A supplier of pool equipment, which sells to a large maker of prefabricated pools and reopens its prices with them every year, needs a corded robotic pool cleaner for private pools. Owners want floor, walls and waterline scrubbed and the water filtered in one run. They also want to steer the robot to a spot it has missed, and to empty the dirt without turning the robot over. One person lifts it out, often still full of water.

It works in chlorinated water of 10 to 35 °C, on tile, liner and concrete, and dries in the sun. It must run from the existing poolside supply over the existing floating cable.

The maker is an injection moulder that buys in its motors. Its largest press takes parts up to 550 mm across. Assembly is by hand, with screwdrivers.

| Target or limit | Value |
|---|---|
| Volume | 12,000 a year |
| Factory cost without supply and cable | 160 euros at most |
| Storage bay, length x width x height | 600 x 540 x 530 mm |
| Dry mass without cable | 14 kg at most |
| Water filtered | 20 m³/h, through 180 microns |
| Debris held, wet | 1 kg |
| Speed over a level floor | 12.5 m/min |
| Sealing | IP68, to 2 m depth |
| Supply | 24 V DC, 200 W |
| Cable | 18 m, 8 mm thick, two cores of 1.5 mm² and a command core |
| Pull when lifted or hauled by the cable | 320 N |
| Push on an opened cover | 30 N |
| Openings toward moving blades | 8 mm at most |

## Design

### What lifting, climbing and the cable demand

- **Lifted full:** 12.5 kg with 20 litres of water is 32.5 × 9.81 = 319 N, on the handle or on the cable.
- **Turning on a dry deck:** 13.5 kg at a friction of 0.8 needs 53 N a side.
- **At 2 m depth:** 0.02 N/mm² on everything dry.
- **Supply:** 200 W at 24 V is 8.3 A, and the cable's cores take 0.42 Ω.
- **On a wall:** nothing carries the robot but friction, so its weight in water must be a few newtons. This case decides the layout.

### Staying on the wall

A jet that leaves through the top presses the robot on the wall: 5.6 kg/s leaves at 1.4 m/s over the duct's whole bore, or 2.0 m/s between the bars of its grille, which gives 8 to 11 N. I reckon with 10. Suction at the intakes adds about 2 N. At a friction of 0.5 that holds 6 N. I estimate the robot's weight in water at 3 N with the air it keeps, and 7 N fully flooded.

| Choice | Taken | Alternative | Why it loses |
|---|---|---|---|
| Grip | A track each side drives front and rear rollers | One driven roller | Half the pressing force, 6 N × 0.5 = 3 N: no margin |
| Steering | A gearmotor for each track | One for both | Cheaper, but can't be steered to a missed spot |
| Pump | Upright propeller in the middle | Centrifugal pump, outlet at the side | Only the 2 N of suction still presses |
| Dry space | One box for motors and board | Three potted motors | Loses about 2.4 litres of air, 23 N of lift |
| Filter | Two baskets, lifted out from above | Tray underneath | The owner must turn over 12.5 kg |

Foam in the front and rear of the bumper and in the handle's shoulders makes up the rest of the lift. The length of the bumper's floats trims the robot.

### One moulding for both sides

The two gearmotors, each 104 mm long, lie in line across the robot with the 63 mm pump motor between them. That is 271 mm in a box about 300 mm wide inside, which leaves room outside it for tracks and bumper within the 540 mm.

Everything that comes in pairs is the same piece turned half round: hatches, baskets, side plates, handle halves. At 160 euros I won't pay for left and right moulds. The bumper ring, 482 × 458 mm, still fits the largest press whole.

### Driving the tracks

The roller fins reach 54 mm from their axle, so 12.5 m/min needs 37 rpm. The end wheels have 26 teeth and the pulley 18, so the pulley turns at 53 rpm. The 100:1 planetary gearmotor makes 60 rpm at 24 V. In light running about 21.9 V arrives, enough for 55 rpm.

If the fins carry the robot, the deck turn needs 53 N × 54 mm × 18/26 = 2.0 N m at the pulley. The gearmotor is rated at 4 N m, and its current limit allows 4.1.

The track is moulded 14 mm short and stretched on, so it needs no tensioner. That is 1.36 % of 1,033 mm; at 57 N/mm² over 24 × 3 mm it pulls with 56 N. TPU creeps, so what stays of this pull has to be tested. Full torque is 188 N at the pitch line, more than twice 56 N, so the slack side goes loose. An arch in the side plate therefore stands 0.6 mm over the lugs and keeps the track in its teeth.

An Oldham coupler takes up the offset between gearmotor and drive shaft. The shaft runs in an acetal bush on each side of the pulley. The outer one takes about 100 N on 8 × 5.5 mm, 2.3 N/mm². Water lubricates these bushes and the rollers', which saves ball bearings and seals.

### Moving 20 m³/h through fine mesh

A propeller of 67 mm with 48 mm pitch sweeps 27 m³/h at 2,800 rpm. A quarter of slip leaves 20. The motor gives 0.22 N m, or 65 W.

Each basket has twenty windows of 33 × 63 mm, so the two offer 820 cm² and the water passes at 0.07 m/s. Each holds about 1.8 litres. A silicone flap over the inlet falls shut on the dirt when the pump stops.

Two soft nozzles, 300 × 28 mm, bring the suction down to 22 mm above the floor. They stay 5 mm above the track lugs, so they can't suck fast when the fins bend. A grille above the propeller and vanes round its inlet leave gaps of about 5.5 mm.

### Keeping the box dry and cool

A 3 mm cord in a space of 2.3 mm is squeezed by 23 %, under sixteen screws. The 4.4 mm lid spans 88 mm; at 2 m it sees 6 N/mm² even without its ribs. The box's long walls, as thick but 132 mm high, see up to 13.5; their creep is to be tested. Three twin-lip seals close the shafts.

The pump motor takes 82 W and gives 65. The other 17 W go through an aluminium cooler into the pumped water, at an estimated 0.6 K/W: 10 K above the pool, or 45 °C in the warmest. The gearmotors come on top: at its limit each takes 38 W and gives 22. How warm these 2 × 16 W make the plastic box has to be worked out.

### Where the pulls go

Each handle foot passes 160 N through a 12 mm pin to a slot guide, whose 36 mm deep flange takes it to the ends of the slot in the tub's cheek. A forked steel plate holds the cable plug's flange in the tub, so the socket carries no pull. An opened hatch leans on the edge of its recess, and a push there presses its hinge clips onto their bars. But 30 N at the far edge, 140 mm from the hinge, meets a stop 7.5 mm from it: 560 N there, less the push itself, leaves 530 N on two 3.4 mm bars, 7 mm long. That is 265 × 7 / 8 / 3.9 = 59 N/mm², and ASA yields at about 45.

### Materials and processes at 12,000 a year

| Pieces | Material | Process | Asks or gives |
|---|---|---|---|
| Shell, hatches and frames, bumper, side plates, handle frame and inlays, duct | ASA | Injection moulded | Stands sun; walls mostly 2.5 to 3 mm, drafted |
| Tub | ABS | Moulded with slides | Cheaper, and mostly covered |
| Motor box, lid, propeller | PP-GF30 | Moulded | Stiff; ribs instead of thick walls |
| Wheels, pulleys, couplers, slot guides and caps, centre supports | Acetal | Moulded | Runs wet |
| Tracks, handle covers | TPU | Moulded | Tracks stretch on |
| Brushes, nozzles | TPE | Moulded | Strips off its core |
| Roller drums | PVC | Moulded | Long tapered core |
| Baskets and lids | PP | Moulded | Latches bend |
| Axles, drive shafts; pivot pins | Stainless 316 | Turned; cold-headed | |
| Clamp plate, flap strips | Stainless 316 | Stamped | |
| Motor brackets, pump plate | Galvanised steel | Stamped | Cheap, as they stay dry |
| Pump cooler | Aluminium 6061 | Turned, hard anodised | |
| Floats | Foam | Moulded | |
| Mesh; flaps | Polyester; silicone, EPDM | Die-cut | |
| Control board | FR4 | Etched and soldered | |

Large mouldings shrink differently. The motor box and each side plate are therefore located by one round socket and one slot, and the bumper's halves by slots that point at the centre.

### Bought parts and wiring

Bought are the brushed motors, seals, bushes, connectors, pins, washers, clips and 99 screws of ten kinds. One board hangs under the lid. It holds the pump to 4.3 A and each drive to 1.83 A, 8.0 A in all, which leaves 20.6 V at the robot. The motor leads are long enough to be plugged in with the lid raised 90 mm.

### Building and repairing it

The motor unit is closed and leak-tested before it goes into the tub. Then come nozzles, drive shafts, bumper, handle, baskets, shell and rollers, and last the tracks, cable and side plates. Four screws free a side plate for work on a track. Behind the right one, two more free the cable, with the box still shut.

### Check against the brief

| Target | Verdict |
|---|---|
| 12,000 a year | Moulding and stamping suit it; press time not costed |
| 160 euros | Not costed: quotes and press times must be added up; paired mouldings, wet bushes, the ABS tub and galvanised brackets serve it |
| Storage bay | Met: with the handle folded about 540 long and 500 wide, or up to 535 with the cable's first bend; 479 high with it up |
| 14 kg | Met: 12.5 kg |
| 20 m³/h, 180 microns | Mesh met; flow to be tested, as it rests on the assumed slip |
| 1 kg of debris | Met: about 3.6 litres |
| 12.5 m/min | To be tested; at the drives' current limit it falls to 12.1 or less |
| IP68, 2 m | To be tested, with the seals' life |
| 24 V, 200 W, cable | Met on nominal values, 8.0 of 8.3 A; the spread of the current limits could use up these 4 % and is to be tested |
| 320 N on handle or cable | To be tested |
| 30 N on an open hatch | Missed by the sum above: needs thicker bars or a stop further from the hinge, then to be tested |
| 8 mm openings | Met: about 5.5 mm |
| Chlorinated water, 10 to 35 °C, sun | To be tested: chlorine attacks acetal and can pit the cooler; what fails needs another material |
| Assembly with screwdrivers | Missed: handle halves, wheel caps and meshes are welded, hatch frames cemented; the maker has yet to say if he can, or screws must replace this |
| Walls and waterline | Missed with 1 kg of wet sand (3 + 5 = 8 N on 6 N of grip) or with the air lost (7 N); otherwise to be tested |

The wall is the weak spot: 6 N of grip carries 3 N, but not the 7 N of a robot that has lost all its air. A kilogram of wet sand in the baskets, about 5 N in water, would also be too much. Before release, about 0.5 litres more foam, at 8.3 N of lift a litre, must take the place of the trapped air and its 4 N, so that the robot always weighs 3 N empty, and still sinks, and 8 N with its sand. Where that air sits and how it gets out has to be worked out first: with both the air and the new foam the robot would weigh 3 - 4 = -1 N, and float. A stronger jet, still at 20 m³/h and within the supply's 200 W, must raise the grip above those 8 N. That takes more than 8 / 0.5 - 2 = 14 N from the jet, so over 14 / 5.6 = 2.5 m/s; the narrower outlet, and a propeller that still moves the water through it, have to be worked out. The model has neither change yet: it still shows the smaller amount of foam and the weaker jet. The floats' length is settled in a tank on the first mouldings. Some inside corners stay sharp, among them the roots of the tub's lower posts, and need watching in the load tests.

design.py (build123d, millimetres) builds the pieces and their assembly, and ends with product, the parts list, where each made piece names the folder of its shop programs. Its other words: bodies: what moves as one, the first standing still; joins: how the copies of a body hold; joints: a tree, each at 0 in the pose drawn; after: joints that move first; holds_by: the pair that keeps a setting, or hand, or load; stops: copies that meet at the end of a range; couples: gears, screws, belts and cables; rolls: how it runs on the floor; cables: drawn only; order: each copy with the way it comes from, and how far; show: about six seconds of the product at work; comes_out: pulls right out; slack: loose by nature, but captive; along: threaded on before the wire is fixed; limbs: a latch, tab or flap that bends as part of its piece; yearly: how many are made in a year; spec: the ratings, loads, sizes and flows of such a product; turn: leaves its place by turning; drives: what moves each axis; tools: tool points with their payload. Part 1 of 3:

FILE: design.py
"""Tracked robotic pool cleaner. x runs along the rollers, y is the direction of travel, z is up."""

import math
from bisect import bisect
from functools import cache
from itertools import accumulate

from build123d import *


DRAFT = 1
PILOT = {2.9: 2.3, 3.5: 2.7, 4.2: 3.3}  # cored holes for thread-forming screws
CLEAR = {2.9: 3.2, 3.5: 3.9, 4.2: 4.6}
COARSE = {3.5: 4.3, 4.2: 5.2}  # clearance holes that lie far apart in a large moulding
SHRINK_ROOM = 1.4  # a seat far from the one that locates is so much longer or wider, as two large mouldings never shrink alike
BOSS_D, RIB_ROOT = 8, 0.7
SHUT_LEAN = 5  # of faces on which a mould's halves shut
GATE_SINK, GATE_W = 0.6, 8  # room for what is left of a gate

# Shell. Its arch on the centre plane is (y, z, share of the crown, share of the shoulder)
ARCH = [(0, 284, 1, 1), (32, 282, 1, 1), (62, 276, 1, 1), (94, 265, 0.9, 1), (125, 249, 0.7, 0.93), (152, 229, 0.4, 0.8), (171, 208, 0.15, 0.66), (181, 187, 0, 0.58), (185, 160, 0, 0.55)]
CROWN, SHOULDER_X, SHOULDER_R, SHOULDER_TURN = 7, 140, 50, 78
SHELL_WALL, SHELL_FOOT, EDGE_LAND = 3, 180, 1
SEATED = 0.05  # shell and hatches sit so closely on what is under them, which keeps the pump's suction in
FUNNEL_TOP_R, FUNNEL_R, FUNNEL_Z, VENT_X, VENT_SLOT = 42.5, 37.8, 254, 48, (7, 3.5)
RECESS, RECESS_WALL, RECESS_Y, SHELF_Z, GAP = 11, 2.5, 53, 194, 1
RECESS_ROUND, FRAME_ROUND = RECESS_WALL / 2, 1  # the shell's inside corners, and the frame's edges that lie in them
WELL_X, WELL_FROM, WELL_TO = 118, 72, 158  # the opening under each hatch
SHELL_SCREW = (158, 159)  # from below, in each corner

# Hatch and its grey frame
HATCH_X, HATCH_FROM, HATCH_TO, HATCH_PROUD, HATCH_ROUND, SKIRT, SKIRT_FROM = 127.5, 58, 165, 2.5, 1, 2, 69
FRAME_X, FRAME_FROM, NOTCH_FROM = 143, 101, 95
TAB_W, TAB_FROM, TAB_TO, TAB_Z, TAB_T = 54, 173, 194, 200.5, 3
HINGE_Y, HINGE_Z, HINGE_X, KNUCKLE_R, KNUCKLE_W, KNUCKLE_FOOT = 61, 272.6, 27, 2.8, 14, 263.4
HINGE_BAR, HINGE_SPAN, HINGE_PLAY, HINGE_LIP = 3.4, 7, 0.2, 0.24  # the hatch clips onto a bar between two cheeks
HATCH_OPEN, HINGE_RIB_Y, HINGE_RIB_Z = 122.8, 41, 246  # open, its face leans on the edge of the recess
HINGE_RIBS = [HINGE_X + way * (KNUCKLE_W + HINGE_SPAN) / 4 for way in (-1, 1)]
CATCH_X, CATCH_Y, CATCH_T, CATCH_W, CATCH_BITE, CATCH_ROOT, CATCH_WINDOW = 6, 166.4, 1.9, 4.2, 0.7, 202, 9.4

# Tub, as rows (z, half length, corner radius); its sides lean out evenly
TUB = [(34, 138, 18), (70, 143, 18), (100, 151, 18), (135, 153.5, 20), (166, 178, 42), (250, 179.5, 42)]
TUB_X, TUB_LEAN, TUB_WALL, TUB_ROUND, TUB_RIM = 181, 0.015, 4, 8, 183
FLOOR_Z = TUB[0][0]
DECK_Z = FLOOR_Z + TUB_WALL
BEAD_X, BEAD_Y, BEAD_R, BEAD_T, PAD_X = 186.5, 182.5, 38, 3.6, 188
POSTS = [(65, 105), (107, 46)]  # (y, z) of the side plate's screws; the upper posts carry the guide wheels
POST_D, POST_END, POST_DRAFT = 10.4, 221, 0.55
INTAKE_Y, INTAKE_L, INTAKE_W, INTAKE_R, COLLAR_Z = 104, 174, 24, 6, 44
NOZZLE, NOZZLE_Z, NOZZLE_WALL, NOZZLE_SCREW_X = (300, 28), 22, 2.6, 125  # its mouth stays above the tracks' lugs, so that it can't suck fast on the floor
NECK_Z, NECK_WALL, NECK_BITE = 58, 2, 0.3  # the nozzle's neck is so much larger, a side, than the basket's chimney
DRAIN_AT, DRAIN_D, DRAIN_HOLE, DRAIN_PCD, DRAIN_T = (146, 61), 46, 9, 26, 1
SPIGOT_D, PINCH = 5.6, 0.8  # the screw of a soft piece seats on a spigot that is this share of the piece's thickness
DRAIN_SEAT, NOZZLE_SEAT = FLOOR_Z - PINCH * DRAIN_T, FLOOR_Z - PINCH * NOZZLE_WALL
LUG_Y, LUG_Z, LUG_T, LUG_W = 92, 158, 4, 18
CABLE_D, CABLE_Z, CLAMP_X, CLAMP_PLATE, CLAMP_GAP, CLAMP_SCREW_Y = 8, 162, 190, (44, 18), 11.6, 16

# Bumper. A quarter of the ring is (outer x, y, inner x, y, height over the seam)
RING = [(241, 0, 189.5, 0, 26), (241, 45, 189.5, 45, 26), (241, 90, 189.5, 90, 26), (239, 135, 190, 130, 26), (234, 175, 190, 160, 26), (221, 204, 185, 177, 26), (197, 219, 171, 186, 26),
        (160, 225, 148, 188, 26), (110, 228, 106, 189, 26), (55, 229, 54, 189, 26), (0, 229, 0, 189, 26)]
SEAM_HIGH, SEAM_LOW, SEAM_RUN = 181, 166, 180
RING_UNDER, RING_WALL, RING_CROWN = 11, 3, 0.52
SCOOP_R, SCOOP_AT, SCOOP_RISE = 110, (206, 191.5), 25  # room for a finger under each hatch's tab, which runs out at (y, z)
RING_VENT, VENT_D = (222, 64), 5
RING_DRAIN = (176, 204)  # at the lowest place of each flooded corner
RING_SCREWS = [(202, 191), (106, 207.5)]
RING_MOUNT = (212, LUG_Y)
RING_FLOAT_X, FLOAT_SQUEEZE = 150, 0.3  # each float reaches so far to both sides; its length trims the robot

# Handle, about its pivot. A half is (inner x, z, outer x, z, half width, place of the widest line, fullness inside, outside)
BOW = [(0, 193, 0, 225, 16, 0.5, 3.4, 3.4), (22, 193, 22, 225, 16, 0.5, 3.4, 3.4), (42, 193, 42, 225, 16.5, 0.5, 3.4, 3.4), (57, 192, 57, 228, 24, 0.45, 3.4, 3), (74, 191, 74, 239, 32, 0.33, 3.4, 2.5),
       (100, 190, 102, 250, 35, 0.3, 3.4, 2.3), (130, 189, 138, 256, 36, 0.3, 3.4, 2.3), (156, 186, 176, 258, 36, 0.32, 3.4, 2.3), (173, 181, 212, 255, 36, 0.33, 3.4, 2.5), (184, 174, 233, 241, 35.5, 0.38, 3.4, 3),
       (191, 165, 238, 208, 34.5, 0.44, 3.4, 3.4), (197, 149, 238, 168, 31.5, 0.44, 3.4, 3.4), (201, 125, 237, 130, 27.5, 0.44, 3.4, 3.3), (204, 90, 235, 90, 22, 0.44, 3.4, 3.1), (205, 58, 233, 56, 18, 0.44, 3.4, 3),
       (200, 34, 227, 30, 15.5, 0.44, 3.4, 3), (192, 15, 219, 13, 14.5, 0.4, 4, 2.8), (191, 0, 213, 0, 14, 0.35, 4, 2.6)]
COVER_SEAM = [(90, 205), (130, 214), (170, 218), (198, 215), (213, 205), (218, 186), (220, 145), (222, 92), (221, 54), (215, 30), (206, 14), (201, 0), (200, -20)]
COVER_END = [(62, 262), (62, 232), (72, 222), (90, 205)]
INLAY = [(0, 240), (15, 235), (22, 218), (21, 190), (17, 145), (12, 92), (8.5, 58), (6, 40), (0, 35)]  # (y, z)
HANDLE_WALL, INLAY_T = 2.9, 1.7
HANDLE_SCREWS = [(85, 217, 234), (170, 217, 237)]  # (z, x where the bosses of frame and inlay meet, x of the inlay)
TONGUE, TONGUE_W = [(55, 221), (65, 223), (75, 237), (71, 235), (64, 225), (55, 223)], 12  # tucked under the grip
FLOAT_FROM, FLOAT_TO, FLOAT_Z = 100, 226, 205  # it fills the shoulder's corner, from which air has no way out
SEAM_VENT, SEAM_VENT_AT, SEAM_VENT_LEAN = (1.5, 12), (63, 230), 40  # a slit at the top of each cover's seam lets the air out as the robot sinks
WEB_FROM, WEB_TO = 56, 150  # a web under each float closes the frame's neck to a box
GRIP_GATE_X = 10
DOWEL, DOWEL_D, DOWEL_L = (40, 209), 2.5, 14  # two locate the frame's halves
PIVOT_Z, HANDLE_Y, HANDLE_SKEW = 221, 6, -5.5
FOOT_X, PIN_SEAT, PIN_D, PIN_HEAD, PIN_HEAD_T, PIN_GROOVE, PIN_END = 190.6, 195, 12, 16, 2.5, 176.8, 173
SLOT_RUN, SLOT_W, GUIDE_WALL, GUIDE_SCREW_Y, GUIDE_BACK, GUIDE_DRAFT = 48, 12.4, 2, 44, 177.4, 0.55
GUIDE_H, CAP_DEPTH, CAP_WALL, CAP_BOSS, CAP_PILOT = 36, 8.4, 2, 14.4, 6.4

# Rollers
BUSH_PLAY, BUSH_PRESS = 0.25, 0.08  # on the diameter of every shaft and of every bush's seat
AXLE_Y, AXLE_Z, AXLE_D, AXLE_L, AXLE_CHAMFER = 200, 54, 12 - BUSH_PLAY, 461, 0.8
BRUSH_R, BRUSH_CORE_R, BRUSH_FROM, BRUSH_TO = 54, 31, 4.5, 185.5
FINS, FIN_ROOT, FIN_TIP, TONGUES, SLIT, SLIT_R = 16, 2, 1.2, 5, 1.2, 37
BRUSH_STRETCH = 1.2  # the sleeve's bore is so much smaller than its drum
DRUM_R, DRUM_WALL, DRUM_TO, DRUM_DRAFT, KEYS, KEY_W, KEY_FROM = 28.3, 3.4, 192.5, 0.6, 4, 3.6, 150
HUB_D, HUB_BORE, HUB_END, SEAT_L = 19.5, 14 - BUSH_PRESS, 223, 8
SUPPORT_T, SUPPORT_FOOT, SUPPORT_SCREWS = 5.6, (40, 121.5, 143), [(-13, 126), (13, 126)]

# Track and its wheels
TRACK_FROM, TRACK_TO, TRACK_T, LUGS, LUG_H, LUG_BASE, LUG_TIP, LUG_OUT = 196, 220, 3, 47, 5, 7.6, 3.8, 4
PITCH, TOOTH_H, TOOTH_BASE, TOOTH_TIP, TEETH_A_LUG = 7.42, 2.2, 3.4, 2, 3  # the pitch holds on the middle line of the stretched band
TRACK_BITE = 1.4  # the free track lies so far inside each wheel: it is 14 mm short, and pulls with 56 N when stretched on
WHEEL_TEETH, PULLEY_TEETH, GUIDE_SHOES, DRIVE_Z = 26, 18, 6, 122
WHEEL_R, PULLEY_R, GUIDE_R = (teeth * PITCH / (2 * math.pi) - TRACK_T / 2 for teeth in (WHEEL_TEETH, PULLEY_TEETH, GUIDE_SHOES * TEETH_A_LUG))
FLANGE_R, FLANGE_TO, RIM_WALL, CAP_R, CAP_T = 33, 195.5, 5.3, 31, 3
WEB_ROUND, TOOTH_ROOT = 1, 0.7  # where hub and rim stand on a wheel's web, and in its grooves

# Side plate
PLATE_X, PLATE_IN, PLATE_WALL, NOSE, NOSE_R, PLATE_SKIRT = 234, 198, 3, (201.5, 56), 26, 226
CREASE_Z, CREASE_END, HUMP_Z, HUMP_R, HUMP_BLEND = 79, 214, 150, 142, 28
HOOD, HOOD_WALL, HOOD_LIP, HOOD_ROUND = 16, 2.6, 4, 9
NOTCH_R, NOTCH_Z, PLATE_SEAT, PLATE_HOLE = 7, 162.5, 225, 8.8
KEEPER_X, KEEPER_GAP, KEEPER_T, KEEPER_ARC, RAIL_L = 204, 0.6, 2.2, 100, 310

# Motor unit
BOX_X, BOX_Y, BOX_R, BOX_WALL, BOX_FLOOR, BOX_RIM = 155, 44, 12, 4.4, 52, 184
BOX_FLANGE, BOX_FLANGE_T, CORD, GROOVE_W, GROOVE_H = (168.5, 57.5), 4, 3, 4, 2.3
LID_Z = BOX_RIM + GROOVE_H
LID_SCREWS = [(x, y) for x in range(-135, 136, 54) for y in (-BOX_Y - 8, BOX_Y + 8)] + [(x, y) for x in (-BOX_X - 8, BOX_X + 8) for y in (-22, 22)]
BOX_FEET, FOOT_SEAT = [(x, y) for x in (-100, 100) for y in (-22, 22)], 10.8
SEAL_D, SEAL_W, SEAL_SEAT, SEAL_HUB, INLET_SEAT = 22, 7, 154.5, 29, 155.5
MOTOR_X, SHEET_T, BRACKET_W, BRACKET_Z, BRACKET_TOP, BRACKET_FOOT = 144, 2, 68, 66, 146, 20
BRACKET_SCREWS, BRACKET_HOLE, BRACKET_EYE = [(131, -27), (131, 27)], 4.6, 20.8  # its holes are wide: the box's wall centres the gearbox
CHANNEL, CHANNEL_Z = (64, 5), 66
BOARD_X, BOARD_Z, BOARD_L, BOARD_W, BOARD_T = 94, LID_Z - 8, 88, 66, 1.6  # it hangs under the lid, with its parts downward
BOARD_SCREWS = [(x, y) for x in (-39, 39) for y in (-28, 28)]
SOCKETS = {"supply": (24, 26, 3), "right drive": (-2, -26, 2), "left drive": (-22, -26, 2), "pump": (-22, 26, 2)}  # x, y on the board, ways
SOCKET_PITCH, SOCKET_H, PLUG_H, PLUG_GRIP = 3.96, 9, 14, 0.025
PUMP_Z, PUMP_PLATE_Z, PUMP_POSTS, PUMP_PLATE, PUMP_HOLE = 172, 176, [(x, y) for x in (-40, 40) for y in (-26, 26)], (96, 68), 5.5
COOLER_FLANGE, COOLER_D, COOLER_TOP, COOLER_BORE, COOLER_PLAY, COOLER_PILOT = 56, 30, 206, 10, 0.2, (25.1, 3.3)
COOLER_RING, COOLER_RING_Z, COOLER_GROOVE = (27, 2), 190, (27.1, 2.7)  # the O-ring's bore and cord; its groove's diameter and width
DUCT_FOOT, DUCT_Z, DUCT_R, DUCT_WALL, VANES, VANE_W = 206, 222, 35, 2.5, 32, 6
GRILLE_Z, GRILLE_T, GRILLE_RINGS, GRILLE_SPOKES, GRILLE_BAR = 258, 4, (8, 15, 22, 29), 12, 1.5
PROP_Z, PROP_H, PROP_R, PROP_HUB, PROP_PITCH, BLADES, BLADE_TURN = 228, 16, 33.5, 15, 48, 4, 66
SHAFT_D, SHAFT_FROM, SHAFT_SHOULDER, SEAT_D, SEAT_FLAT, PULLEY_TO = 16 - BUSH_PLAY, 172.2, 193, 12, 4.8, 219.5
JOURNAL_D, JOURNAL_FROM, SHAFT_TO, BUSH_SEAT, TANG_W, TANG_TO = 8 - BUSH_PLAY, 223.6, 230, 191, 6, 177.8
COUPLER_D, COUPLER_FROM, COUPLER_TO, COUPLER_WEB, COUPLER_RIM, COUPLER_WALL, COUPLER_FLOAT = 28, 162.6, 177.4, (170.2, 172), 2.6, 3.6, 0.8
CROSS_PIN, CROSS_PIN_X = (4, 20), 166

# Filter basket: rows (z, half length, inner y, outer y)
BASKET = [(50, 104, 76, 133), (200, 110, 73, 149)]
BASKET_WALL, BASKET_R, BASKET_MIDDLE, CHIMNEY_Z = 2, 6, sum(BASKET[1][2:]) / 2, 82
WINDOWS, WINDOW_SPAN, WINDOW_FROM, WINDOW_TO, BAR = (5, 2), 184, 62, 193, 5  # they reach up to the lid's lips, so that little air stays under it
MESH, MESH_Z = (193, 139, 0.3), 127
FLAP, FLAP_Y, FLAP_SCREWS, STRIP = (184, 42, 2), 101, [(x, 86.4) for x in (-70, 0, 70)], (160, 8, 1)
STRIP_Z = CHIMNEY_Z + PINCH * FLAP[2]
BAR_RIB = [(60, 0.3), (95, 4), (150, 4), (193, 0.3)]  # (z, height) of the rib on each upright bar
LID_T, LID_LIP, LATCH_W, LATCH_LEG, LATCH_T, LATCH_Z, LATCH_BITE, LATCH_DRAFT, LATCH_LUG_Y = 2.2, 5, 40, 10, 2.4, 170, 1.6, 0.6, 7
LATCH_LEAN = 3.5  # of a latch's edges and of its window, along which the mould's halves shut
GRIP, GRIP_SLOT, GRIP_BAR, GRIP_RIB_X = (130, 52), (80, 24), 10, 50  # the grip ends just under the shut hatch, which keeps the flow from lifting the basket

# Bought units
GEAR_D, GEAR_L, GEAR_CAN_D, GEAR_CAN_L, GEAR_BOSS, GEAR_BOSS_L, GEAR_PCD, GEAR_SHAFT, GEAR_E = 42, 47, 41.8, 57, 20, 10, 35, 8, 26
PUMP_D, PUMP_L, PUMP_BOSS, PUMP_BOSS_L, PUMP_PCD, PUMP_FLAT = 63, 92, 25, 3, 44, 3
INLET_D, INLET_S, INLET_H, INLET_NUT, INLET_BORE, INLET_DEPTH = 16, 19, 16.5, 22, 12, 11
PLUG_BODY, PLUG_FLANGE, PLUG_FLANGE_T, BOOT_D, BOOT_END = 14, (20, 15), 4, 11, 238
SCREW_HEADS = {2.9: (5.5, 2.4), 3: (5.6, 2.4), 3.5: (6.6, 2.9), 4: (8, 3.1), 4.2: (8, 3.5), 5: (9.5, 3.7)}
CLIP_D, CLIP_OD, CLIP_T = 9, 18.5, 1.1  # DIN 6799 9
WASHER = (4.3, 9, 0.8)  # ISO 7089 M4
BUSHES = {"roller": (12, 14, 9, 20), "drive": (16, 18, 12, 24), "plate": (8, 10, 5.5, 15)}  # bore, outside, length, flange
PLUG_AT = (285, 70, 13)  # the floating cable is 18 m long; only its two ends are drawn


def slope(degrees):
    return math.tan(math.radians(degrees))


def peg(d, a, b, draft=DRAFT):
    """A round pin of diameter d at a, which narrows by its draft on the way to b."""
    a, b = Vector(a), Vector(b)
    way, length = Plane(a, z_dir=b - a), (b - a).length
    return Solid.make_cone(d / 2, d / 2 - length * slope(draft), length, way) if draft else Solid.make_cylinder(d / 2, length, way)


def bore(d, a, b):
    return peg(d, a, b, 0)


def seat(d, mouth, floor, lead=0.4):
    """A bore with a lead-in chamfer at its mouth."""
    way = Vector(floor) - Vector(mouth)
    return turned([(0, 0), (d / 2 + lead, 0), (d / 2, lead), (d / 2, way.length), (0, way.length)]).moved(Plane(mouth, z_dir=way).location)


def long_seat(d, mouth, floor, along, lead=0.4):
    """A seat that is drawn out to a slot: it locates across, and leaves room along."""
    way = Vector(floor) - Vector(mouth)
    with BuildPart() as long_hole:
        for deep, wide in ((0, d + 2 * lead), (lead, d), (way.length, d)):
            with BuildSketch(Plane(mouth, along, way).offset(deep)):
                SlotCenterToCenter(SHRINK_ROOM, wide)
        loft(ruled=True)
    return long_hole.part


def level(edges, axis, at):
    """Those of the edges that lie in the plane across that axis."""
    return edges.filter_by(lambda edge: all(abs((edge @ share).dot(axis.direction) - at) < 0.01 for share in (0, 0.3, 0.7, 1)))


def block(x0, x1, y0, y1, z0, z1):
    return Solid.make_box(abs(x1 - x0), abs(y1 - y0), abs(z1 - z0), Plane((min(x0, x1), min(y0, y1), min(z0, z1))))


def outline(x0, x1, y0, y1, z, r=0):
    """A rectangle at height z, with corners of radius r."""
    wire = Wire.make_polygon([(x0, y0, z), (x1, y0, z), (x1, y1, z), (x0, y1, z)])
    return Face(wire).fillet_2d(r, wire.vertices()).outer_wire() if r else wire


def slab(x0, x1, y0, y1, z0, z1, r=0, draft=DRAFT):
    """A block of these sizes at z0, which narrows by its draft on the way to z1."""
    less = abs(z1 - z0) * slope(draft)
    return Solid.make_loft([outline(x0, x1, y0, y1, z0, r), outline(x0 + less, x1 - less, y0 + less, y1 - less, z1, r and max(r - less, 0.3))], ruled=True)


def turned(points):
    """A solid of revolution about z through points (radius, z)."""
    return Solid.revolve(Face(Wire.make_polygon([(r, 0, z) for r, z in points])), 360, Axis.Z)


def around(shape, count, start=0):
    return [shape.rotate(Axis.Z, start + 360 * k / count) for k in range(count)]


def both(*shapes):
    """The shapes, and the same turned to the other side of the robot."""
    return [copy for shape in shapes for copy in around(shape, 2)]


def corners(x, y):
    return [(x, y), (-x, y), (-x, -y), (x, -y)]


def even(rows, count, step):
    """Rows at even steps, on curves that pass through the given ones and never overshoot them."""
    steps = [step(a, b) for a, b in zip(rows, rows[1:])]
    rates = [[(v - u) / h for u, v in zip(a, b)] for a, b, h in zip(rows, rows[1:], steps)]
    slopes = [rates[0], *([2 * p * q / (p + q) if p * q > 0 else 0 for p, q in zip(a, b)] for a, b in zip(rates, rates[1:])), rates[-1]]
    out = []
    for i in range(count):
        s, k = i * sum(steps) / (count - 1), 0
        while k < len(steps) - 1 and s > steps[k]:
            s, k = s - steps[k], k + 1
        t, h = s / steps[k], steps[k]
        out.append([(1 + 2 * t) * (1 - t) ** 2 * a + t * (1 - t) ** 2 * h * p + t * t * (3 - 2 * t) * b + t * t * (t - 1) * h * q for a, b, p, q in zip(rows[k], rows[k + 1], slopes[k], slopes[k + 1])])
    return out


def row_step(a, b):
    return math.dist(a[:2], b[:2]) / 2 + math.dist(a[2:4], b[2:4]) / 2


def vault(a, b, up, high, mid, fullness, lean):
    """A smooth curve from a over to b that rises by high along up, highest at the share mid of the way. Both feet lean in."""
    top, points, ways = a + (b - a) * mid, [], []
    for foot, power, order in ((a, fullness[0], 1), (b, fullness[1], -1)):
        out, tuck = (foot - top).normalized(), min(slope(lean) * high, 0.5 * (foot - top).length)
        turns = [k * math.pi / 200 for k in range(101)]
        rise = [math.sin(t) ** (2 / power) for t in turns]
        fine = [top + out * ((foot - top).length - tuck * r) * abs(math.cos(t)) ** (2 / power) + up * high * r for t, r in zip(turns, rise)]
        run = [0, *accumulate((q - p).length for p, q in zip(fine, fine[1:]))]
        spots = [(bisect(run, s := run[-1] * k / 6) - 1, s) for k in range(6)]
        points += [fine[i] + (fine[i + 1] - fine[i]) * ((s - run[i]) / (run[i + 1] - run[i])) for i, s in spots][::order] + [fine[-1]] * (order > 0)
        ways.append((up * high - out * tuck).normalized() * (order * run[-1] / 6))
    return Edge.make_spline(points, ways, parameters=list(range(13)), scale=False)


def arch_points(x, depth, crown, shoulder):
    """The shell's arch at x, lowered along its normals."""
    line, points = [(-y, *rest) for y, *rest in ARCH[:0:-1]] + ARCH, []
    for k, (y, z, of_crown, of_shoulder) in enumerate(line):
        a, b = line[max(k - 1, 0)], line[min(k + 1, len(line) - 1)]
        normal = Vector(0, a[1] - b[1], b[0] - a[0]).normalized()
        points.append(Vector(x, y, z) - normal * (depth + crown * of_crown + shoulder * of_shoulder))
    return points


def arch_wire(*sizes):
    points = arch_points(*sizes)
    return Wire([Edge.make_spline(points, parameters=list(range(len(points)))), Edge.make_line(points[-1], points[0])])


@cache
def dome(depth):
    """All that lies deeper than depth under the shell's outer face."""
    first = math.degrees(math.atan(2 * CROWN / SHOULDER_X))
    rows = [(x, depth, CROWN * (x / SHOULDER_X) ** 2, 0) for x in range(0, SHOULDER_X, 14)]
    for k in range(7):
        turn, start = math.radians(first + (SHOULDER_TURN - first) * k / 6), math.radians(first)
        x = SHOULDER_X + (SHOULDER_R - depth) * (math.sin(turn) - math.sin(start))
        rows.append((x, depth * math.cos(turn), CROWN, SHOULDER_R * (math.cos(start) - math.cos(turn))))
    return Solid.make_loft([arch_wire(*r) for r in [(-x, *rest) for x, *rest in rows[:0:-1]] + rows])


@cache
def under_arch(more, start, end):
    """All that lies under the shell's side edges, less more, from x = start to end."""
    drop = SHOULDER_R * (1 - math.cos(math.radians(SHOULDER_TURN)))
    points = arch_points(start, more, CROWN, drop)
    low = [Vector(start, p.Y, 0) for p in (points[-1], points[0])]
    rim = Wire([Edge.make_spline(points, parameters=list(range(len(points)))), *Wire.make_polygon([points[-1], *low, points[0]], close=False).edges()])
    return Solid.extrude(Face(rim), (end - start, 0, 0))


def shell_edge(more, reach=200):
    """All that lies under the shell's whole lower edge, less more."""
    return under_arch(EDGE_LAND + SEATED + more, -reach, reach).fuse(block(-reach, reach, -reach, reach, 0, SHELL_FOOT - more))


def seam_z(y):
    return SEAM_LOW + (SEAM_HIGH - SEAM_LOW) * (1 + math.cos(math.pi * min(abs(y) / SEAM_RUN, 1))) / 2


@cache
def under_seam(lift):
    """All that lies under the bumper's wavy seam."""
    line = [Vector(-400, y, seam_z(y) + lift) for y in range(-400, 401, 20)]
    rim = Wire([Edge.make_spline(line), *Wire.make_polygon([line[-1], (-400, 400, 0), (-400, -400, 0), line[0]], close=False).edges()])
    return Solid.extrude(Face(rim), (800, 0, 0))


@cache
def ring(side, depth):
    """A quarter of the bumper's body above (1) or below (-1) its seam, less depth all round. It reaches a little past the seam."""
    wires, past = [], 2 + depth / 3
    for ox, oy, ix, iy, high in even(RING, 24, row_step):
        a, b = Vector(ox, oy, seam_z(oy) - side * past), Vector(ix, iy, seam_z(iy) - side * past)
        a, b = a + (b - a).normalized() * depth, b + (a - b).normalized() * depth
        top = vault(a, b, Vector(0, 0, side), (high if side > 0 else RING_UNDER) + past - depth, RING_CROWN, (2.3, 2.6) if side > 0 else (2.8, 3.2), 3)
        wires.append(Wire([top, Edge.make_line(b, a)]))
    body = Solid.make_loft(wires)
    scoop = bore(2 * (SCOOP_R + depth), (0, -60, SCOOP_R), (0, 40, SCOOP_R)).moved(Pos(0, *SCOOP_AT) * Rot(SCOOP_RISE, 0, 0))
    return body.cut(scoop) if side > 0 else body


@cache
def bow(depth, whole, lean=DRAFT):
    """One side of the handle, from the middle of the grip to the foot, less depth all round: whole, or the half behind its middle plane."""
    rows, wires, past = even(BOW, 36, row_step), [], 0 if whole else 0.5 + depth / 6
    inner, _, outer, _, foot_r, *shape = BOW[-1]
    for turn in (22, 42, 60, 76):  # the round foot
        z, share = -(foot_r - depth) * math.sin(math.radians(turn)), math.cos(math.radians(turn))
        rows.append((inner, z, outer - (foot_r - depth) * 0.55 * (1 - share) + 0.3 * z, z, depth + (foot_r - depth) * share, *shape))
    for k, (ix, iz, ox, oz, half, mid, *fullness) in enumerate(rows):
        before, after = rows[max(k - 1, 0)], rows[min(k + 1, len(rows) - 1)]
        a, b = Vector(ix, -past, iz), Vector(ox, -past, oz)
        across = (b - a).normalized()
        square = [max(across.cross(Vector(after[i] - before[i], 0, after[i + 1] - before[i + 1]).normalized()).length, 0.75) for i in (0, 2)]
        a, b = a + across * (depth / square[0]), b - across * (depth / square[1])
        back = vault(a, b, Vector(0, 1, 0), half - depth + past, mid, fullness, lean)
        wires.append(Wire([back, back.mirror(Plane.XZ) if whole else Edge.make_line(b, a)]))
    return Solid.make_loft(wires)


@cache
def cover_zone(shift=0.0):
    """All that lies outside the seam between the white frame and a grey cover."""
    with BuildPart() as zone:
        with BuildSketch(Plane.XZ):
            with BuildLine():
                end, seam = [[(x + shift, z + shift) for x, z in line] for line in (COVER_END, COVER_SEAM)]
                Spline(end)
                Spline(seam)
                Polyline(seam[-1], (seam[-1][0], -100), (350, -100), (350, 350), (end[0][0], 350), end[0])
            make_face()
        extrude(amount=150, both=True)
    return zone.part


def inlay_prism(grow):
    half = [(y + grow * (y > 0), z + grow * ((k < 2) - (k > len(INLAY) - 3))) for k, (y, z) in enumerate(INLAY)]
    edge = Edge.make_spline([Vector(218, y, z) for y, z in half + [(-y, z) for y, z in half[-2:0:-1]]], periodic=True)
    return Solid.extrude(Face(Wire([edge])), (40, 0, 0))


def inlay_rib(grow):
    """The rib on the inlay's back, which passes through the cover."""
    return slab(-0.8 - grow, 0.8 + grow, HANDLE_SCREWS[0][0], 226 + grow, 240, 228, 0, 0.6).moved(Plane.YZ.location)


def crease_line(end):
    """The side plate's crease under its hood, in the YZ plane."""
    centre, rise = HUMP_Z - HUMP_R, CREASE_Z + HUMP_BLEND - HUMP_Z + HUMP_R
    run, share = math.sqrt((HUMP_R + HUMP_BLEND) ** 2 - rise ** 2), HUMP_R / (HUMP_R + HUMP_BLEND)
    with BuildLine(Plane.YZ) as line:
        Line((-end, CREASE_Z), (-run, CREASE_Z))
        TangentArc((-run, CREASE_Z), (-run * share, centre + rise * share), tangent=(1, 0))
        ThreePointArc((-run * share, centre + rise * share), (0, HUMP_Z), (run * share, centre + rise * share))
        TangentArc((run, CREASE_Z), (run * share, centre + rise * share), tangent=(-1, 0))
        Line((run, CREASE_Z), (end, CREASE_Z))
    return line.wire()


def hood(depth):
    """The hood along the side plate's crease: all under its outer face, less depth. It reaches down into the plate."""
    lip, top, r = PLATE_X + HOOD_LIP - depth, CREASE_Z + HOOD - depth, HOOD_ROUND - depth
    start, rise = PLATE_IN - depth, (lip - r - PLATE_IN + depth) * slope(DRAFT)
    with BuildPart() as body:
        with BuildSketch(Plane.XZ.offset(CREASE_END + 5 + depth)):
            with BuildLine():
                Polyline((lip - r, top), (start, top + rise), (start, CREASE_Z - depth), (PLATE_X - 1.2 * depth, CREASE_Z - depth), *[(PLATE_X - 1.2 * depth, CREASE_Z + depth / 2)] * (depth > 0))
                ThreePointArc((PLATE_X - 1.2 * depth, CREASE_Z + depth / 2), (lip - 1, CREASE_Z + 3.5 + depth / 5), (lip, top - r))
                RadiusArc((lip, top - r), (lip - r, top), -r * 1.02)
            make_face()
        sweep(path=crease_line(CREASE_END + 5 + depth))
    return body.part


def plate_body(depth, start):
    """The side plate's flat part from x = start outward, less depth all round."""
    with BuildPart() as body:
        with BuildSketch(Plane.YZ.offset(start)):
            with Locations((0, NOSE[1])):
                SlotCenterToCenter(2 * NOSE[0], 2 * (NOSE_R - depth))
        extrude(amount=PLATE_X - depth - start, taper=DRAFT)
        if depth:
            fillet(body.edges().group_by(Axis.X)[-1], depth / 2)
        hump = crease_line(NOSE[0] - 10).translate((0, 0, 1))
        low = [(0, y * (NOSE[0] - 10), z) for y, z in ((1, CREASE_Z + 1), (1, NOSE[1]), (-1, NOSE[1]), (-1, CREASE_Z + 1))]
        extrude(Face(Wire([*hump.edges(), *Wire.make_polygon(low, close=False).edges()])).translate((start, 0, 0)), PLATE_X - depth - start, dir=(1, 0, 0))
    return body.part


def tub_x(z):
    return TUB_X + (z - FLOOR_Z) * TUB_LEAN


@cache
def tub_body(depth):
    """The tub's outside, less depth all round, with its top left long."""
    rows = [(FLOOR_Z + depth, *TUB[0][1:]), *((z + depth * 0.3, y, r) for z, y, r in TUB[1:])]
    body = Solid.make_loft([outline(depth - tub_x(z), tub_x(z) - depth, depth - y, y - depth, z, r - depth) for z, y, r in rows], ruled=True)
    return body.fillet(TUB_ROUND - depth, body.edges().group_by(Axis.Z)[0])


def slot(length, width, x0, x1, draft=DRAFT):
    """A slot along y at the height of the handle's pivot, of this width at x0, which narrows by its draft on the way to x1."""
    ends = []
    for x, r in ((x0, width / 2), (x1, width / 2 - abs(x1 - x0) * slope(draft))):
        at = lambda y, z: (x, y, PIVOT_Z + z)
        edges = [[Edge.make_line(at(-s * length / 2, s * r), at(s * length / 2, s * r)), Edge.make_three_point_arc(at(s * length / 2, s * r), at(s * (length / 2 + r), 0), at(s * length / 2, -s * r))] for s in (1, -1)]
        ends.append(Wire(edges[0] + edges[1]))
    return Solid.make_loft(ends, ruled=True)


def recess(grow, draft):
    """The T-shaped plan of the recess for a hatch and its frame, as a drafted prism."""
    narrow, wide, ends = HATCH_X + GAP, FRAME_X + GAP, []
    for z in (SHELF_Z - 5, 295):
        g = grow + (z - 255) * slope(draft)
        half = [(narrow + g, RECESS_Y - g + 20 * slope(draft)), (narrow + g, NOTCH_FROM - g), (wide + g, NOTCH_FROM - g), (wide + g, 200)]
        ends.append(Wire.make_polygon([(x, y, z) for x, y in half + [(-x, y) for x, y in half[::-1]]]))
    return Solid.make_loft(ends, ruled=True)


def hatch_plan(less, start, draft=0.6):
    """The plan of the hatch from y = start on, less a margin, as a drafted prism."""
    more = (255 - SHELF_Z + 5) * slope(draft) - less
    return slab(-HATCH_X - more, HATCH_X + more, start - more, HATCH_TO + more, SHELF_Z - 5, 295, 2 + abs(more) * (draft > 0), draft)


def knuckle(x0, x1, z):
    """A hinge lug from x0 to x1, rooted at height z."""
    foot = KNUCKLE_R + abs(z - HINGE_Z) * slope(DRAFT)
    way = math.copysign(1, HINGE_Z - z)
    ends = [(x0, HINGE_Y + s * KNUCKLE_R, HINGE_Z) for s in (-1, 1)]
    rim = Wire([Edge.make_three_point_arc(ends[0], (x0, HINGE_Y, HINGE_Z + way * KNUCKLE_R), ends[1]), *Wire.make_polygon([ends[1], (x0, HINGE_Y + foot, z), (x0, HINGE_Y - foot, z), ends[0]], close=False).edges()])
    return Solid.extrude(Face(rim), (x1 - x0, 0, 0))


@cache
def track_path():
    """The free track's middle line, from the middle of the lower run toward +y: (length, curvature) of each stretch."""
    y, z = POSTS[0]
    wheel, guide, pulley = (r + TRACK_T / 2 - TRACK_BITE for r in (WHEEL_R, GUIDE_R, PULLEY_R))
    low, high = math.hypot(AXLE_Y - y, z - AXLE_Z), math.hypot(y, DRIVE_Z - z)
    dip = math.asin((wheel + guide) / low) - math.atan2(z - AXLE_Z, AXLE_Y - y)
    climb = math.asin((guide + pulley) / high) + math.atan2(DRIVE_Z - z, y)
    half = [(AXLE_Y, 0), ((math.pi + dip) * wheel, 1 / wheel), (math.sqrt(low ** 2 - (wheel + guide) ** 2), 0), ((climb + dip) * guide, -1 / guide), (math.sqrt(high ** 2 - (guide + pulley) ** 2), 0)]
    return [*half, (2 * climb * pulley, 1 / pulley), *half[::-1]]


def on_track(along, out=0.0):
    """The point (y, z) that lies so far along the track and so far outside its inner face."""
    y, z, turn, along, out = 0, AXLE_Z - WHEEL_R - TRACK_T / 2 + TRACK_BITE, 0, along % track_length(), out - TRACK_T / 2
    for length, curve in track_path():
        run = min(along, length)
        if curve:
            y, z = y + (math.sin(turn + run * curve) - math.sin(turn)) / curve, z - (math.cos(turn + run * curve) - math.cos(turn)) / curve
        else:
            y, z = y + run * math.cos(turn), z + run * math.sin(turn)
        turn, along = turn + run * curve, along - run
    return y + out * math.sin(turn), z - out * math.cos(turn)


def track_length():
    return sum(length for length, _ in track_path())


def phase(y, z, count):
    """The turn at which a wheel at (y, z) meshes with the nearest of count teeth or lugs of the track."""
    spots = [on_track(k * track_length() / count) for k in range(count)]
    near = min(math.dist(p, (y, z)) for p in spots)
    held = [p for p in spots if math.dist(p, (y, z)) < near + 0.01]
    ty, tz = held[len(held) // 2]
    return math.degrees(math.atan2(ty - y, z - tz))


def toothed(radius, teeth, z0, z1):
    """A rim with grooves for the track's teeth, drafted from z0 to z1."""
    ends = []
    for z in (z0, z1):
        less, points = (z - z0) * slope(0.55), []
        for k in range(teeth):
            for width, depth in ((-TOOTH_BASE - 1, 0), (-TOOTH_TIP - 0.9, TOOTH_H + 0.3), (TOOTH_TIP + 0.9, TOOTH_H + 0.3), (TOOTH_BASE + 1, 0)):
                turn = 2 * math.pi * k / teeth + (width / 2 + math.copysign(less * 0.75, width)) / (radius - depth)
                points.append(((radius - depth - less) * math.cos(turn), (radius - depth - less) * math.sin(turn), z))
        section = Face(Wire.make_polygon(points))
        ends.append(section.fillet_2d(TOOTH_ROOT, section.vertices().sort_by_distance((0, 0, z))[:2 * teeth]).outer_wire())
    return Solid.make_loft(ends, ruled=True)


def spokes(count, r0, r1, z0, z1, thick=2, start=0):
    return around(slab(r0, r1, -thick / 2, thick / 2, z0, z1, 0, 0.55), count, start)


def d_bore(d, flat, z0, z1):
    """A hole with one flat, of these sizes at z0, which opens by its draft toward z1."""
    return peg(d, (0, 0, z0), (0, 0, z1), -0.6).cut(slab(flat, d, -d, d, z0, z1, 0, 0.6))


def drum_r(z):
    return DRUM_R - (DRUM_TO - z) * slope(DRUM_DRAFT)


def drum_keys():
    return around(slab(DRUM_R - 2, DRUM_R + 1.2, -KEY_W / 2, KEY_W / 2, DRUM_TO, KEY_FROM, 0, 0.6), KEYS, 45)


def box_body(depth, top=BOX_RIM):
    more = (top - BOX_RIM) * slope(0.7) - depth
    body = slab(-BOX_X - more, BOX_X + more, -BOX_Y - more, BOX_Y + more, top, BOX_FLOOR + depth, BOX_R + more, 0.7)
    return body.fillet(1.5 * BOX_WALL - depth, body.edges().group_by(Axis.Z)[0])


def seal_line(grow, z0, z1):
    """The rounded rectangle along the middle of the lid seal, grown by so much."""
    return slab(-BOX_X - grow, BOX_X + grow, -BOX_Y - grow, BOX_Y + grow, z0, z1, BOX_R + grow, 0)


def basket_row(z):
    share = (z - BASKET[0][0]) / (BASKET[1][0] - BASKET[0][0])
    return [a + (b - a) * share for a, b in zip(BASKET[0][1:], BASKET[1][1:])]


def basket_body(depth, z0, z1):
    rows = [(z, *basket_row(z)) for z in (z0, z1)]
    return Solid.make_loft([outline(depth - x, x - depth, y0 + depth, y1 - depth, z, BASKET_R - depth) for z, x, y0, y1 in rows], ruled=True)


def intake(grow, z0, z1, draft=DRAFT, size=(INTAKE_L, INTAKE_W)):
    x, y = size[0] / 2 + grow, size[1] / 2 + grow
    return slab(-x, x, INTAKE_Y - y, INTAKE_Y + y, z0, z1, INTAKE_R + grow, draft)


def plug_flange(grow, x0, x1, draft=DRAFT):
    """The outline of the flange on the cable's plug, grown by so much."""
    y, z = (size / 2 + grow for size in PLUG_FLANGE)
    return slab(-y, y, CABLE_Z - z, CABLE_Z + z, x0, x1, 3 + grow, draft).moved(Plane.YZ.location)


def blade(rows):
    """A screw-shaped vane of the propeller through rows (turn, tip radius, z below and above the helix)."""
    wires = []
    for turn, tip, low, high in rows:
        z = PROP_Z + PROP_H / 2 - PROP_PITCH * turn / 360
        wires.append(Wire.make_polygon([(r, 0, z + h) for r, h in ((PROP_HUB / 2 - 1, low), (tip, low), (tip, high), (PROP_HUB / 2 - 1, high))]).rotate(Axis.Z, turn))
    return Solid.make_loft(wires)


def on_cheek(edge):
    """True for an edge in the outer face of a cheek, above its lower posts."""
    return all(abs(abs(point.X) - tub_x(point.Z)) < 0.01 and point.Z > POSTS[1][1] + 12 for point in (edge @ 0, edge @ 0.5, edge @ 1))

def make_tub():
    wall_x = tub_x(PIVOT_Z) - TUB_WALL / 2
    with BuildPart() as room:
        add(tub_body(TUB_WALL))
        fillet(room.edges().group_by(Axis.Z)[-3], TUB_WALL)  # the knee behind the bumper
        add([peg(14, (x, y, 135), (x, y, TUB_RIM + 20)) for x, y in corners(*SHELL_SCREW)], mode=Mode.SUBTRACT)
    with BuildPart() as tub:
        add(tub_body(0))
        add(room.part, mode=Mode.SUBTRACT)
        add(under_arch(EDGE_LAND + SEATED, -200, 200).fuse(block(-200, 200, -200, 200, 0, TUB_RIM)), mode=Mode.INTERSECT)
        add([block(-170, 170, y * 145, y * 200, TUB_RIM, 250) for y in (-1, 1)], mode=Mode.SUBTRACT)
        # The shell's whole lower edge sits on a bead; at front and rear the wall goes on as a tongue inside it
        add((slab(-BEAD_X, BEAD_X, -BEAD_Y, BEAD_Y, SHELL_FOOT - 10, 250, BEAD_R, 0) & shell_edge(0)).cut(shell_edge(BEAD_T), tub_body(TUB_WALL / 2)))
        # Each cheek has a raised surround for the slot guide; its two ears stand free of it, as a neck would sink
        ears = [peg(14, (wall_x, y, PIVOT_Z), (PAD_X, y, PIVOT_Z)) for y in (-GUIDE_SCREW_Y, GUIDE_SCREW_Y)]
        add(both(slot(SLOT_RUN, SLOT_W + 2 * GUIDE_WALL + 8, wall_x, PAD_X), *ears))
        # Posts for the side plates, the boss of the drive bush and forked lugs for the bumper
        side, holes = [peg(BUSHES["drive"][1] + 7, (tub_x(DRIVE_Z) - 1, 0, DRIVE_Z), (BUSH_SEAT, 0, DRIVE_Z))], [seat(BUSHES["drive"][1] - BUSH_PRESS, (BUSH_SEAT, 0, DRIVE_Z), (170, 0, DRIVE_Z))]
        for y, z in [(way * y, z) for y, z in POSTS for way in (-1, 1)]:
            side.append(peg(POST_D, (tub_x(z) - 1, y, z), (POST_END, y, z), POST_DRAFT))
            side += [rib.moved(Location((0, y, z), (0, 90, 0))) for rib in spokes(4, 3, 10, tub_x(z) - 1, TRACK_FROM - 0.3, 2.2)]
            holes.append(seat(PILOT[4.2], (POST_END, y, z), (tub_x(z) - TUB_WALL - 1, y, z)))
        for y in (-LUG_Y, LUG_Y):
            root, tip = tub_x(LUG_Z) - 1, RING_MOUNT[0] + 6
            side.append(Solid.make_loft([Wire.make_polygon([(x, y - w, LUG_Z), (x, y + w, LUG_Z), (x, y + w, LUG_Z - LUG_T), (x, y - w, LUG_Z - LUG_T)]) for x, w in ((root, LUG_W / 2 + 3), (tip, LUG_W / 2))], ruled=True))
            for at in (y - LUG_W / 2 + 1.5, y + LUG_W / 2 - 1.5):
                side.append(Solid.make_loft([Wire.make_polygon([(x, at - w, LUG_Z - 1), (x, at + w, LUG_Z - 1), (x, at + w, z), (x, at - w, z)]) for x, w, z in ((root, 1.3, LUG_Z - 22), (tip - 8, 1, LUG_Z - LUG_T - 0.5))], ruled=True))
            holes += [bore(CLEAR[3.5], (RING_MOUNT[0], y, LUG_Z - 9), (RING_MOUNT[0], y, LUG_Z + 1)), block(RING_MOUNT[0], tip + 1, y - CLEAR[3.5] / 2, y + CLEAR[3.5] / 2, LUG_Z - 9, LUG_Z + 1)]
        holes.append(slot(SLOT_RUN, SLOT_W + 2 * GUIDE_WALL + 0.2, PAD_X + 1, 175, GUIDE_DRAFT))
        for y in (-GUIDE_SCREW_Y, GUIDE_SCREW_Y):
            holes += [peg(8.4, (PAD_X, y, PIVOT_Z), (tub_x(PIVOT_Z) + 0.5, y, PIVOT_Z)), bore(CLEAR[3.5], (175, y, PIVOT_Z), (PAD_X, y, PIVOT_Z))]
        add(both(*side))
        fillet(tub.edges(Select.NEW).filter_by(on_cheek), RIB_ROOT)
        add(both(*holes), mode=Mode.SUBTRACT)
        # The cable's anchorage on the right cheek: a pocket for the flange of its plug, between two screw bosses
        root, ears = tub_x(CABLE_Z) - 1, (-CLAMP_SCREW_Y, CLAMP_SCREW_Y)
        add([plug_flange(3.2, root, CLAMP_X), *(peg(BOSS_D, (root, y, CABLE_Z), (CLAMP_X, y, CABLE_Z)) for y in ears)])
        add([plug_flange(0.5, CLAMP_X, CLAMP_X - PLUG_FLANGE_T), *(seat(d, (CLAMP_X, y, CABLE_Z), (175, y, CABLE_Z)) for d, y in [(PLUG_BODY + 1, 0), *((PILOT[3.5], y) for y in ears)])], mode=Mode.SUBTRACT)
        # The floor: collars for the nozzles, ribs that carry the baskets, a drain astride each long rib, and screw bosses
        ribs = [slab(-TUB_X + 2, TUB_X - 2, DRAIN_AT[1] - 1.3, DRAIN_AT[1] + 1.3, DECK_Z - 1, BASKET[0][0]), *(slab(x - 1.3, x + 1.3, DRAIN_AT[1], TUB[0][1] - 10, DECK_Z - 1, BASKET[0][0]) for x in (-98, 98))]
        spigots = [(*DRAIN_AT, DRAIN_SEAT), *((x, INTAKE_Y, NOZZLE_SEAT) for x in (-NOZZLE_SCREW_X, NOZZLE_SCREW_X))]
        screws = spigots + [(x, y, FLOOR_Z) for x, y in SUPPORT_SCREWS]
        add(both(intake(NECK_WALL + 2.6, DECK_Z - 1, COLLAR_Z), *(rib & tub_body(1) for rib in ribs)))
        fillet(level(tub.edges(Select.NEW), Axis.Z, DECK_Z), RIB_ROOT)
        add(both(*(peg(BOSS_D, (x, y, DECK_Z - 1), (x, y, DECK_Z + 9)) for x, y, _ in screws)))
        add(both(*(bore(SPIGOT_D, (x, y, FLOOR_Z), (x, y, z)) for x, y, z in spigots)))
        add([peg(17, (x, y, DECK_Z - 1), (x, y, DECK_Z + 3)) for x, y in BOX_FEET] + [bore(7, (0, 0, FLOOR_Z), (0, 0, NOZZLE_SEAT))])  # the middle one takes the sprue
        holes = [intake(NECK_WALL - 0.1, FLOOR_Z - 1, COLLAR_Z + 1), intake(NECK_WALL + 1.5, FLOOR_Z - 1, FLOOR_Z + 1, 45), *(seat(PILOT[3.5], (x, y, z), (x, y, DECK_Z + 7.5), 0.2) for x, y, z in screws)]
        holes += [hole.translate((*DRAIN_AT, 0)) for hole in around(peg(DRAIN_HOLE, (DRAIN_PCD / 2, 0, FLOOR_Z - 1), (DRAIN_PCD / 2, 0, DECK_Z + 1)), 6, 30)]
        add(both(*holes), mode=Mode.SUBTRACT)
        # The motor box is located by one foot in a round socket at the cable's end, and one in a slot at the other; two feet stand free
        clock, free_left, pilot, free_right = [((x, y, DECK_Z + 3), (x, y, DECK_Z)) for x, y in BOX_FEET]
        holes = [seat(FOOT_SEAT, *pilot), long_seat(FOOT_SEAT, *clock, (1, 0, 0)), *(seat(FOOT_SEAT + SHRINK_ROOM, *ends) for ends in (free_left, free_right))]
        add(holes + [bore(COARSE[4.2], (x, y, FLOOR_Z), (x, y, DECK_Z)) for x, y in BOX_FEET], mode=Mode.SUBTRACT)
        add([hole for x, y in corners(*SHELL_SCREW) for hole in (peg(9, (x, y, 130), (x, y, TUB_RIM - 3)), bore(CLEAR[3.5], (x, y, TUB_RIM - 4), (x, y, TUB_RIM)))], mode=Mode.SUBTRACT)
    return tub.part


def make_nozzle():
    """A soft skirt that brings the suction down to the floor. Its neck stands in the basket's chimney, and the flow presses it tight."""
    roof, lead = FLOOR_Z - NOZZLE_WALL, NECK_Z - 1
    with BuildPart() as nozzle:
        add([intake(NOZZLE_WALL, FLOOR_Z, NOZZLE_Z, size=NOZZLE), intake(NECK_WALL, FLOOR_Z, lead), intake(NECK_WALL - (lead - FLOOR_Z) * slope(DRAFT), lead, NECK_Z, 40)])
        add([intake(0, roof, NOZZLE_Z - 1, -DRAFT, NOZZLE), intake(0, roof, NECK_Z + 1)], mode=Mode.SUBTRACT)
        with Locations((-NOZZLE_SCREW_X, INTAKE_Y, FLOOR_Z), (NOZZLE_SCREW_X, INTAKE_Y, FLOOR_Z)):
            Hole(SPIGOT_D / 2)
    return nozzle.part


def funnel(grow):
    low = FUNNEL_Z - 1 if grow <= 0 else FUNNEL_Z
    rate = (FUNNEL_TOP_R - FUNNEL_R) / (ARCH[0][1] - FUNNEL_Z)
    return Solid.make_cone(FUNNEL_R + grow + (low - FUNNEL_Z) * rate, FUNNEL_R + grow + (300 - FUNNEL_Z) * rate, 300 - low, Plane.XY.offset(low))


def riser(grow):
    """What lies over the shelf in front of a well."""
    y, z = WELL_TO - grow, SHELF_Z - grow
    side = Face(Wire.make_polygon([(-200, y, z), (-200, 210, z), (-200, 210, 240), (-200, y - (240 - z) * slope(SHUT_LEAN), 240)]))
    return Solid.extrude(side.fillet_2d(RECESS_ROUND + grow, side.vertices().sort_by_distance((-200, y, z))[:1]), (400, 0, 0))


@cache
def recess_floor(more):
    """All that lies under the floor of a hatch's recess and under its shelf, raised by more."""
    return dome(RECESS - more).fuse(block(-150, 150, WELL_FROM, 205, SHELF_Z - 10, SHELF_Z + 2)).cut(riser(-more))


def hinge_window(x):
    """The opening under a hinge's bar, by which the mould forms it. It also lets the air out as the robot sinks."""
    ends = [(z, HINGE_BAR / 2 + (HINGE_Z - z) * slope(SHUT_LEAN)) for z in (HINGE_Z, KNUCKLE_FOOT - 4)]
    return Solid.make_loft([outline(x - HINGE_SPAN / 2, x + HINGE_SPAN / 2, HINGE_Y - half, HINGE_Y + half, z) for z, half in ends], ruled=True)


def make_shell():
    half = block(0, 200, 0, 220, SHELL_FOOT, 300)
    with BuildPart() as trough:  # the walls round the recess for a hatch
        add(recess(RECESS_WALL, 0.6) & half)
        add(recess_floor(-RECESS_WALL), mode=Mode.SUBTRACT)
    with BuildPart() as room:  # all under the shell
        add(dome(SHELL_WALL) & half)
        add([trough.part, funnel(RECESS_WALL)], mode=Mode.SUBTRACT)
        roof = room.faces().filter_by(GeomType.BSPLINE).sort_by(SortBy.AREA)[-1]
        fillet(roof.edges().filter_by(lambda edge: 1 < edge.center().X < SHELL_SCREW[0] and edge.center().Y > 1 and edge.center().Z > SHELL_FOOT + 1), RECESS_ROUND)
        add([slab(x - 1.1, x + 1.1, HINGE_RIB_Y, WELL_FROM + 1, 290, HINGE_RIB_Z, 0, 0.55) for x in HINGE_RIBS], mode=Mode.SUBTRACT)  # a rib under each knuckle
        fillet(room.edges(Select.NEW).filter_by(lambda edge: edge.center().Z > HINGE_RIB_Z + 1), 0.6)
    with BuildPart() as hollow:  # the recess, and the well for a basket
        add(recess(0, 0.6) & half)
        add(recess_floor(0), mode=Mode.SUBTRACT)
        fillet(hollow.edges(Select.NEW).filter_by(lambda edge: edge.center().X > 1 and edge.center().Y < 199), RECESS_ROUND)
        add([slab(-WELL_X, WELL_X, WELL_FROM, WELL_TO + RECESS_ROUND, SHELF_Z - 10, 290, 5, -0.6), slab(-CATCH_X - 0.26, CATCH_X + 0.26, CATCH_Y - 0.6, CATCH_Y + CATCH_WINDOW, SHELF_Z + 1, SHELF_Z - RECESS_WALL - 0.1)])
    with BuildPart() as quarter:
        add(dome(0) & half)
        add(room.part, mode=Mode.SUBTRACT)
        add([hollow.part, funnel(0), under_arch(EDGE_LAND, 178, 200), hinge_window(HINGE_X)], mode=Mode.SUBTRACT)
        with BuildSketch(Plane.XY.offset(ARCH[0][1])):
            with Locations((VENT_X, 0)):
                SlotOverall(*VENT_SLOT, rotation=90)
        extrude(amount=-2 * SHELL_WALL, mode=Mode.SUBTRACT)
        # The hinge: two cheeks with a gusset each, and the bar between them
        cheek = (KNUCKLE_W - HINGE_SPAN) / 2
        add([knuckle(x - cheek / 2, x + cheek / 2, KNUCKLE_FOOT) for x in HINGE_RIBS])
        with BuildSketch(*(Plane.YZ.offset(x) for x in HINGE_RIBS)):
            Polygon((HINGE_Y + 2, HINGE_Z), (HINGE_Y + 2, HINGE_Z - 10.5), (SKIRT_FROM - 1, HINGE_Z - 11.5), (SKIRT_FROM - 1, HINGE_Z - 9), (HINGE_Y + KNUCKLE_R - 0.2, HINGE_Z), align=None)
        extrude(amount=cheek / 2, both=True)
        add(bore(HINGE_BAR, (HINGE_RIBS[0], HINGE_Y, HINGE_Z), (HINGE_RIBS[1], HINGE_Y, HINGE_Z)))
        add(peg(BOSS_D, (*SHELL_SCREW, 225), (*SHELL_SCREW, TUB_RIM), 0.7) & dome(SHELL_WALL / 2))
        add(seat(PILOT[3.5], (*SHELL_SCREW, TUB_RIM), (*SHELL_SCREW, 225)) & dome(SHELL_WALL - 0.4), mode=Mode.SUBTRACT)
    with BuildPart() as shell:
        add(quarter.part)
        mirror(about=Plane.YZ)
        mirror(about=Plane.XZ)
    return shell.part


def make_hatch():
    with BuildPart() as skirt:
        add([hatch_plan(0.01, HATCH_FROM), block(-200, 200, 0, SKIRT_FROM + SKIRT / 2, SHELF_Z, 295)])
        add(hatch_plan(SKIRT, SKIRT_FROM), mode=Mode.SUBTRACT)
        add(recess_floor(SEATED), mode=Mode.SUBTRACT)
    with BuildPart() as behind:  # the room under the back edge, where the hinges are
        add(dome(0) & block(-FRAME_X, FRAME_X, RECESS_Y, WELL_FROM, SHELF_Z, 295))
        add(slab(-200, 200, SKIRT_FROM - 0.5, 200, 295, 180, 0, 0.6), mode=Mode.SUBTRACT)
        fillet(behind.edges(Select.NEW).sort_by(Axis.Z)[-1], SKIRT / 2)
    with BuildPart() as hatch:
        add(dome(-HATCH_PROUD) & hatch_plan(0, HATCH_FROM))
        fillet(hatch.faces().sort_by(Axis.Z)[-1].edges(), HATCH_ROUND)
        add(dome(0).cut(skirt.part), mode=Mode.SUBTRACT)
        under = hatch.faces().sort_by(SortBy.AREA)[-2]
        fillet(under.edges(), SKIRT / 2)
        add(behind.part, mode=Mode.SUBTRACT)
        # Reliefs clear the hinges' cheeks. Between them a clip, open downward, snaps on each bar; against its stop the open hatch presses the bar home
        span, r = HINGE_SPAN / 2 - HINGE_PLAY, (HINGE_BAR + HINGE_PLAY) / 2
        reliefs = [knuckle(x + way * span, x + way * (KNUCKLE_W / 2 + 0.3), KNUCKLE_FOOT) for x in (-HINGE_X, HINGE_X) for way in (-1, 1)]
        add([relief.rotate(Axis((0, HINGE_Y, HINGE_Z), (1, 0, 0)), -HATCH_OPEN - 2) for relief in reliefs], mode=Mode.SUBTRACT)
        with BuildSketch(*(Plane((x, HINGE_Y, HINGE_Z), (0, 1, 0), (1, 0, 0)) for x in (-HINGE_X, HINGE_X))):
            Polygon((-KNUCKLE_R + 0.1, -2.2), (KNUCKLE_R, -2.2), (KNUCKLE_R + 0.4, 4.4), (-KNUCKLE_R + 0.1, 4.4), align=None)
            Circle(r, mode=Mode.SUBTRACT)
            Polygon((HINGE_LIP - r, 0), (HINGE_LIP - r, -1.1), (-r - 0.2, -2.2), (r + 0.2, -2.2), (r - HINGE_LIP, -1.1), (r - HINGE_LIP, 0), align=None, mode=Mode.SUBTRACT)
        extrude(amount=span, both=True)
    return hatch.part


def make_hatch_frame():
    more = (255 - SHELF_Z) * slope(0.6)
    with BuildPart() as channel:
        add(slab(-FRAME_X + SKIRT, FRAME_X - SKIRT, FRAME_FROM + SKIRT, 200, SHELF_Z - 1, 290, 0, 0.6))
        add(hatch_plan(-SKIRT, HATCH_FROM, -0.6), mode=Mode.SUBTRACT)
        add(slab(-CATCH_X - 4, CATCH_X + 4, HATCH_TO - 5, HATCH_TO + 5, SHELF_Z - 1, 250))
        add(dome(SHELL_WALL), mode=Mode.INTERSECT)
    with BuildPart() as frame:
        add(slab(-FRAME_X, FRAME_X, FRAME_FROM - more, 200, SHELF_Z - 1, 290, 3, 0.6))
        add(recess_floor(SEATED), mode=Mode.SUBTRACT)
        fillet(frame.edges(Select.NEW).filter_by(lambda edge: abs(edge.center().X) > HATCH_X), FRAME_ROUND)
        add(hatch_plan(-0.02, HATCH_FROM), mode=Mode.SUBTRACT)
        add(dome(0), mode=Mode.INTERSECT)
        add(channel.part, mode=Mode.SUBTRACT)
        with BuildSketch(Plane.XY.offset(TAB_Z)):  # the finger tab
            with Locations((0, TAB_FROM)):
                Ellipse(TAB_W / 2, TAB_TO - TAB_FROM)
                Rectangle(2 * TAB_W, TAB_W, align=(Align.CENTER, Align.MAX), mode=Mode.SUBTRACT)
        extrude(amount=TAB_T)
        with BuildSketch(Plane.XZ.offset(-CATCH_Y)):  # two catches under the tab, with a ramp each way, click sideways under the shell's shelf
            under, tip, back = SHELF_Z - RECESS_WALL - 0.1, CATCH_X + 0.2 + CATCH_BITE, CATCH_X - CATCH_T
            Polygon((back - 0.15, TAB_Z + 12), (back, under - 3.8), (CATCH_X - 0.6, under - 3.8), (tip, under - 1.3), (tip, under - 0.9), (CATCH_X, under), (CATCH_X + 0.15, TAB_Z + 12), align=None)
            mirror(about=Plane.YZ)
        add(extrude(amount=-CATCH_W, mode=Mode.PRIVATE) & dome(SHELL_WALL / 2))
    return frame.part


def ring_quarter(side):
    """A quarter of the hollow upper (1) or lower (-1) half of the bumper."""
    with BuildPart() as quarter:
        add(ring(side, 0))
        add(ring(side, RING_WALL), mode=Mode.SUBTRACT)
        add(under_seam(0), mode=Mode.SUBTRACT if side > 0 else Mode.INTERSECT)
    return quarter.part
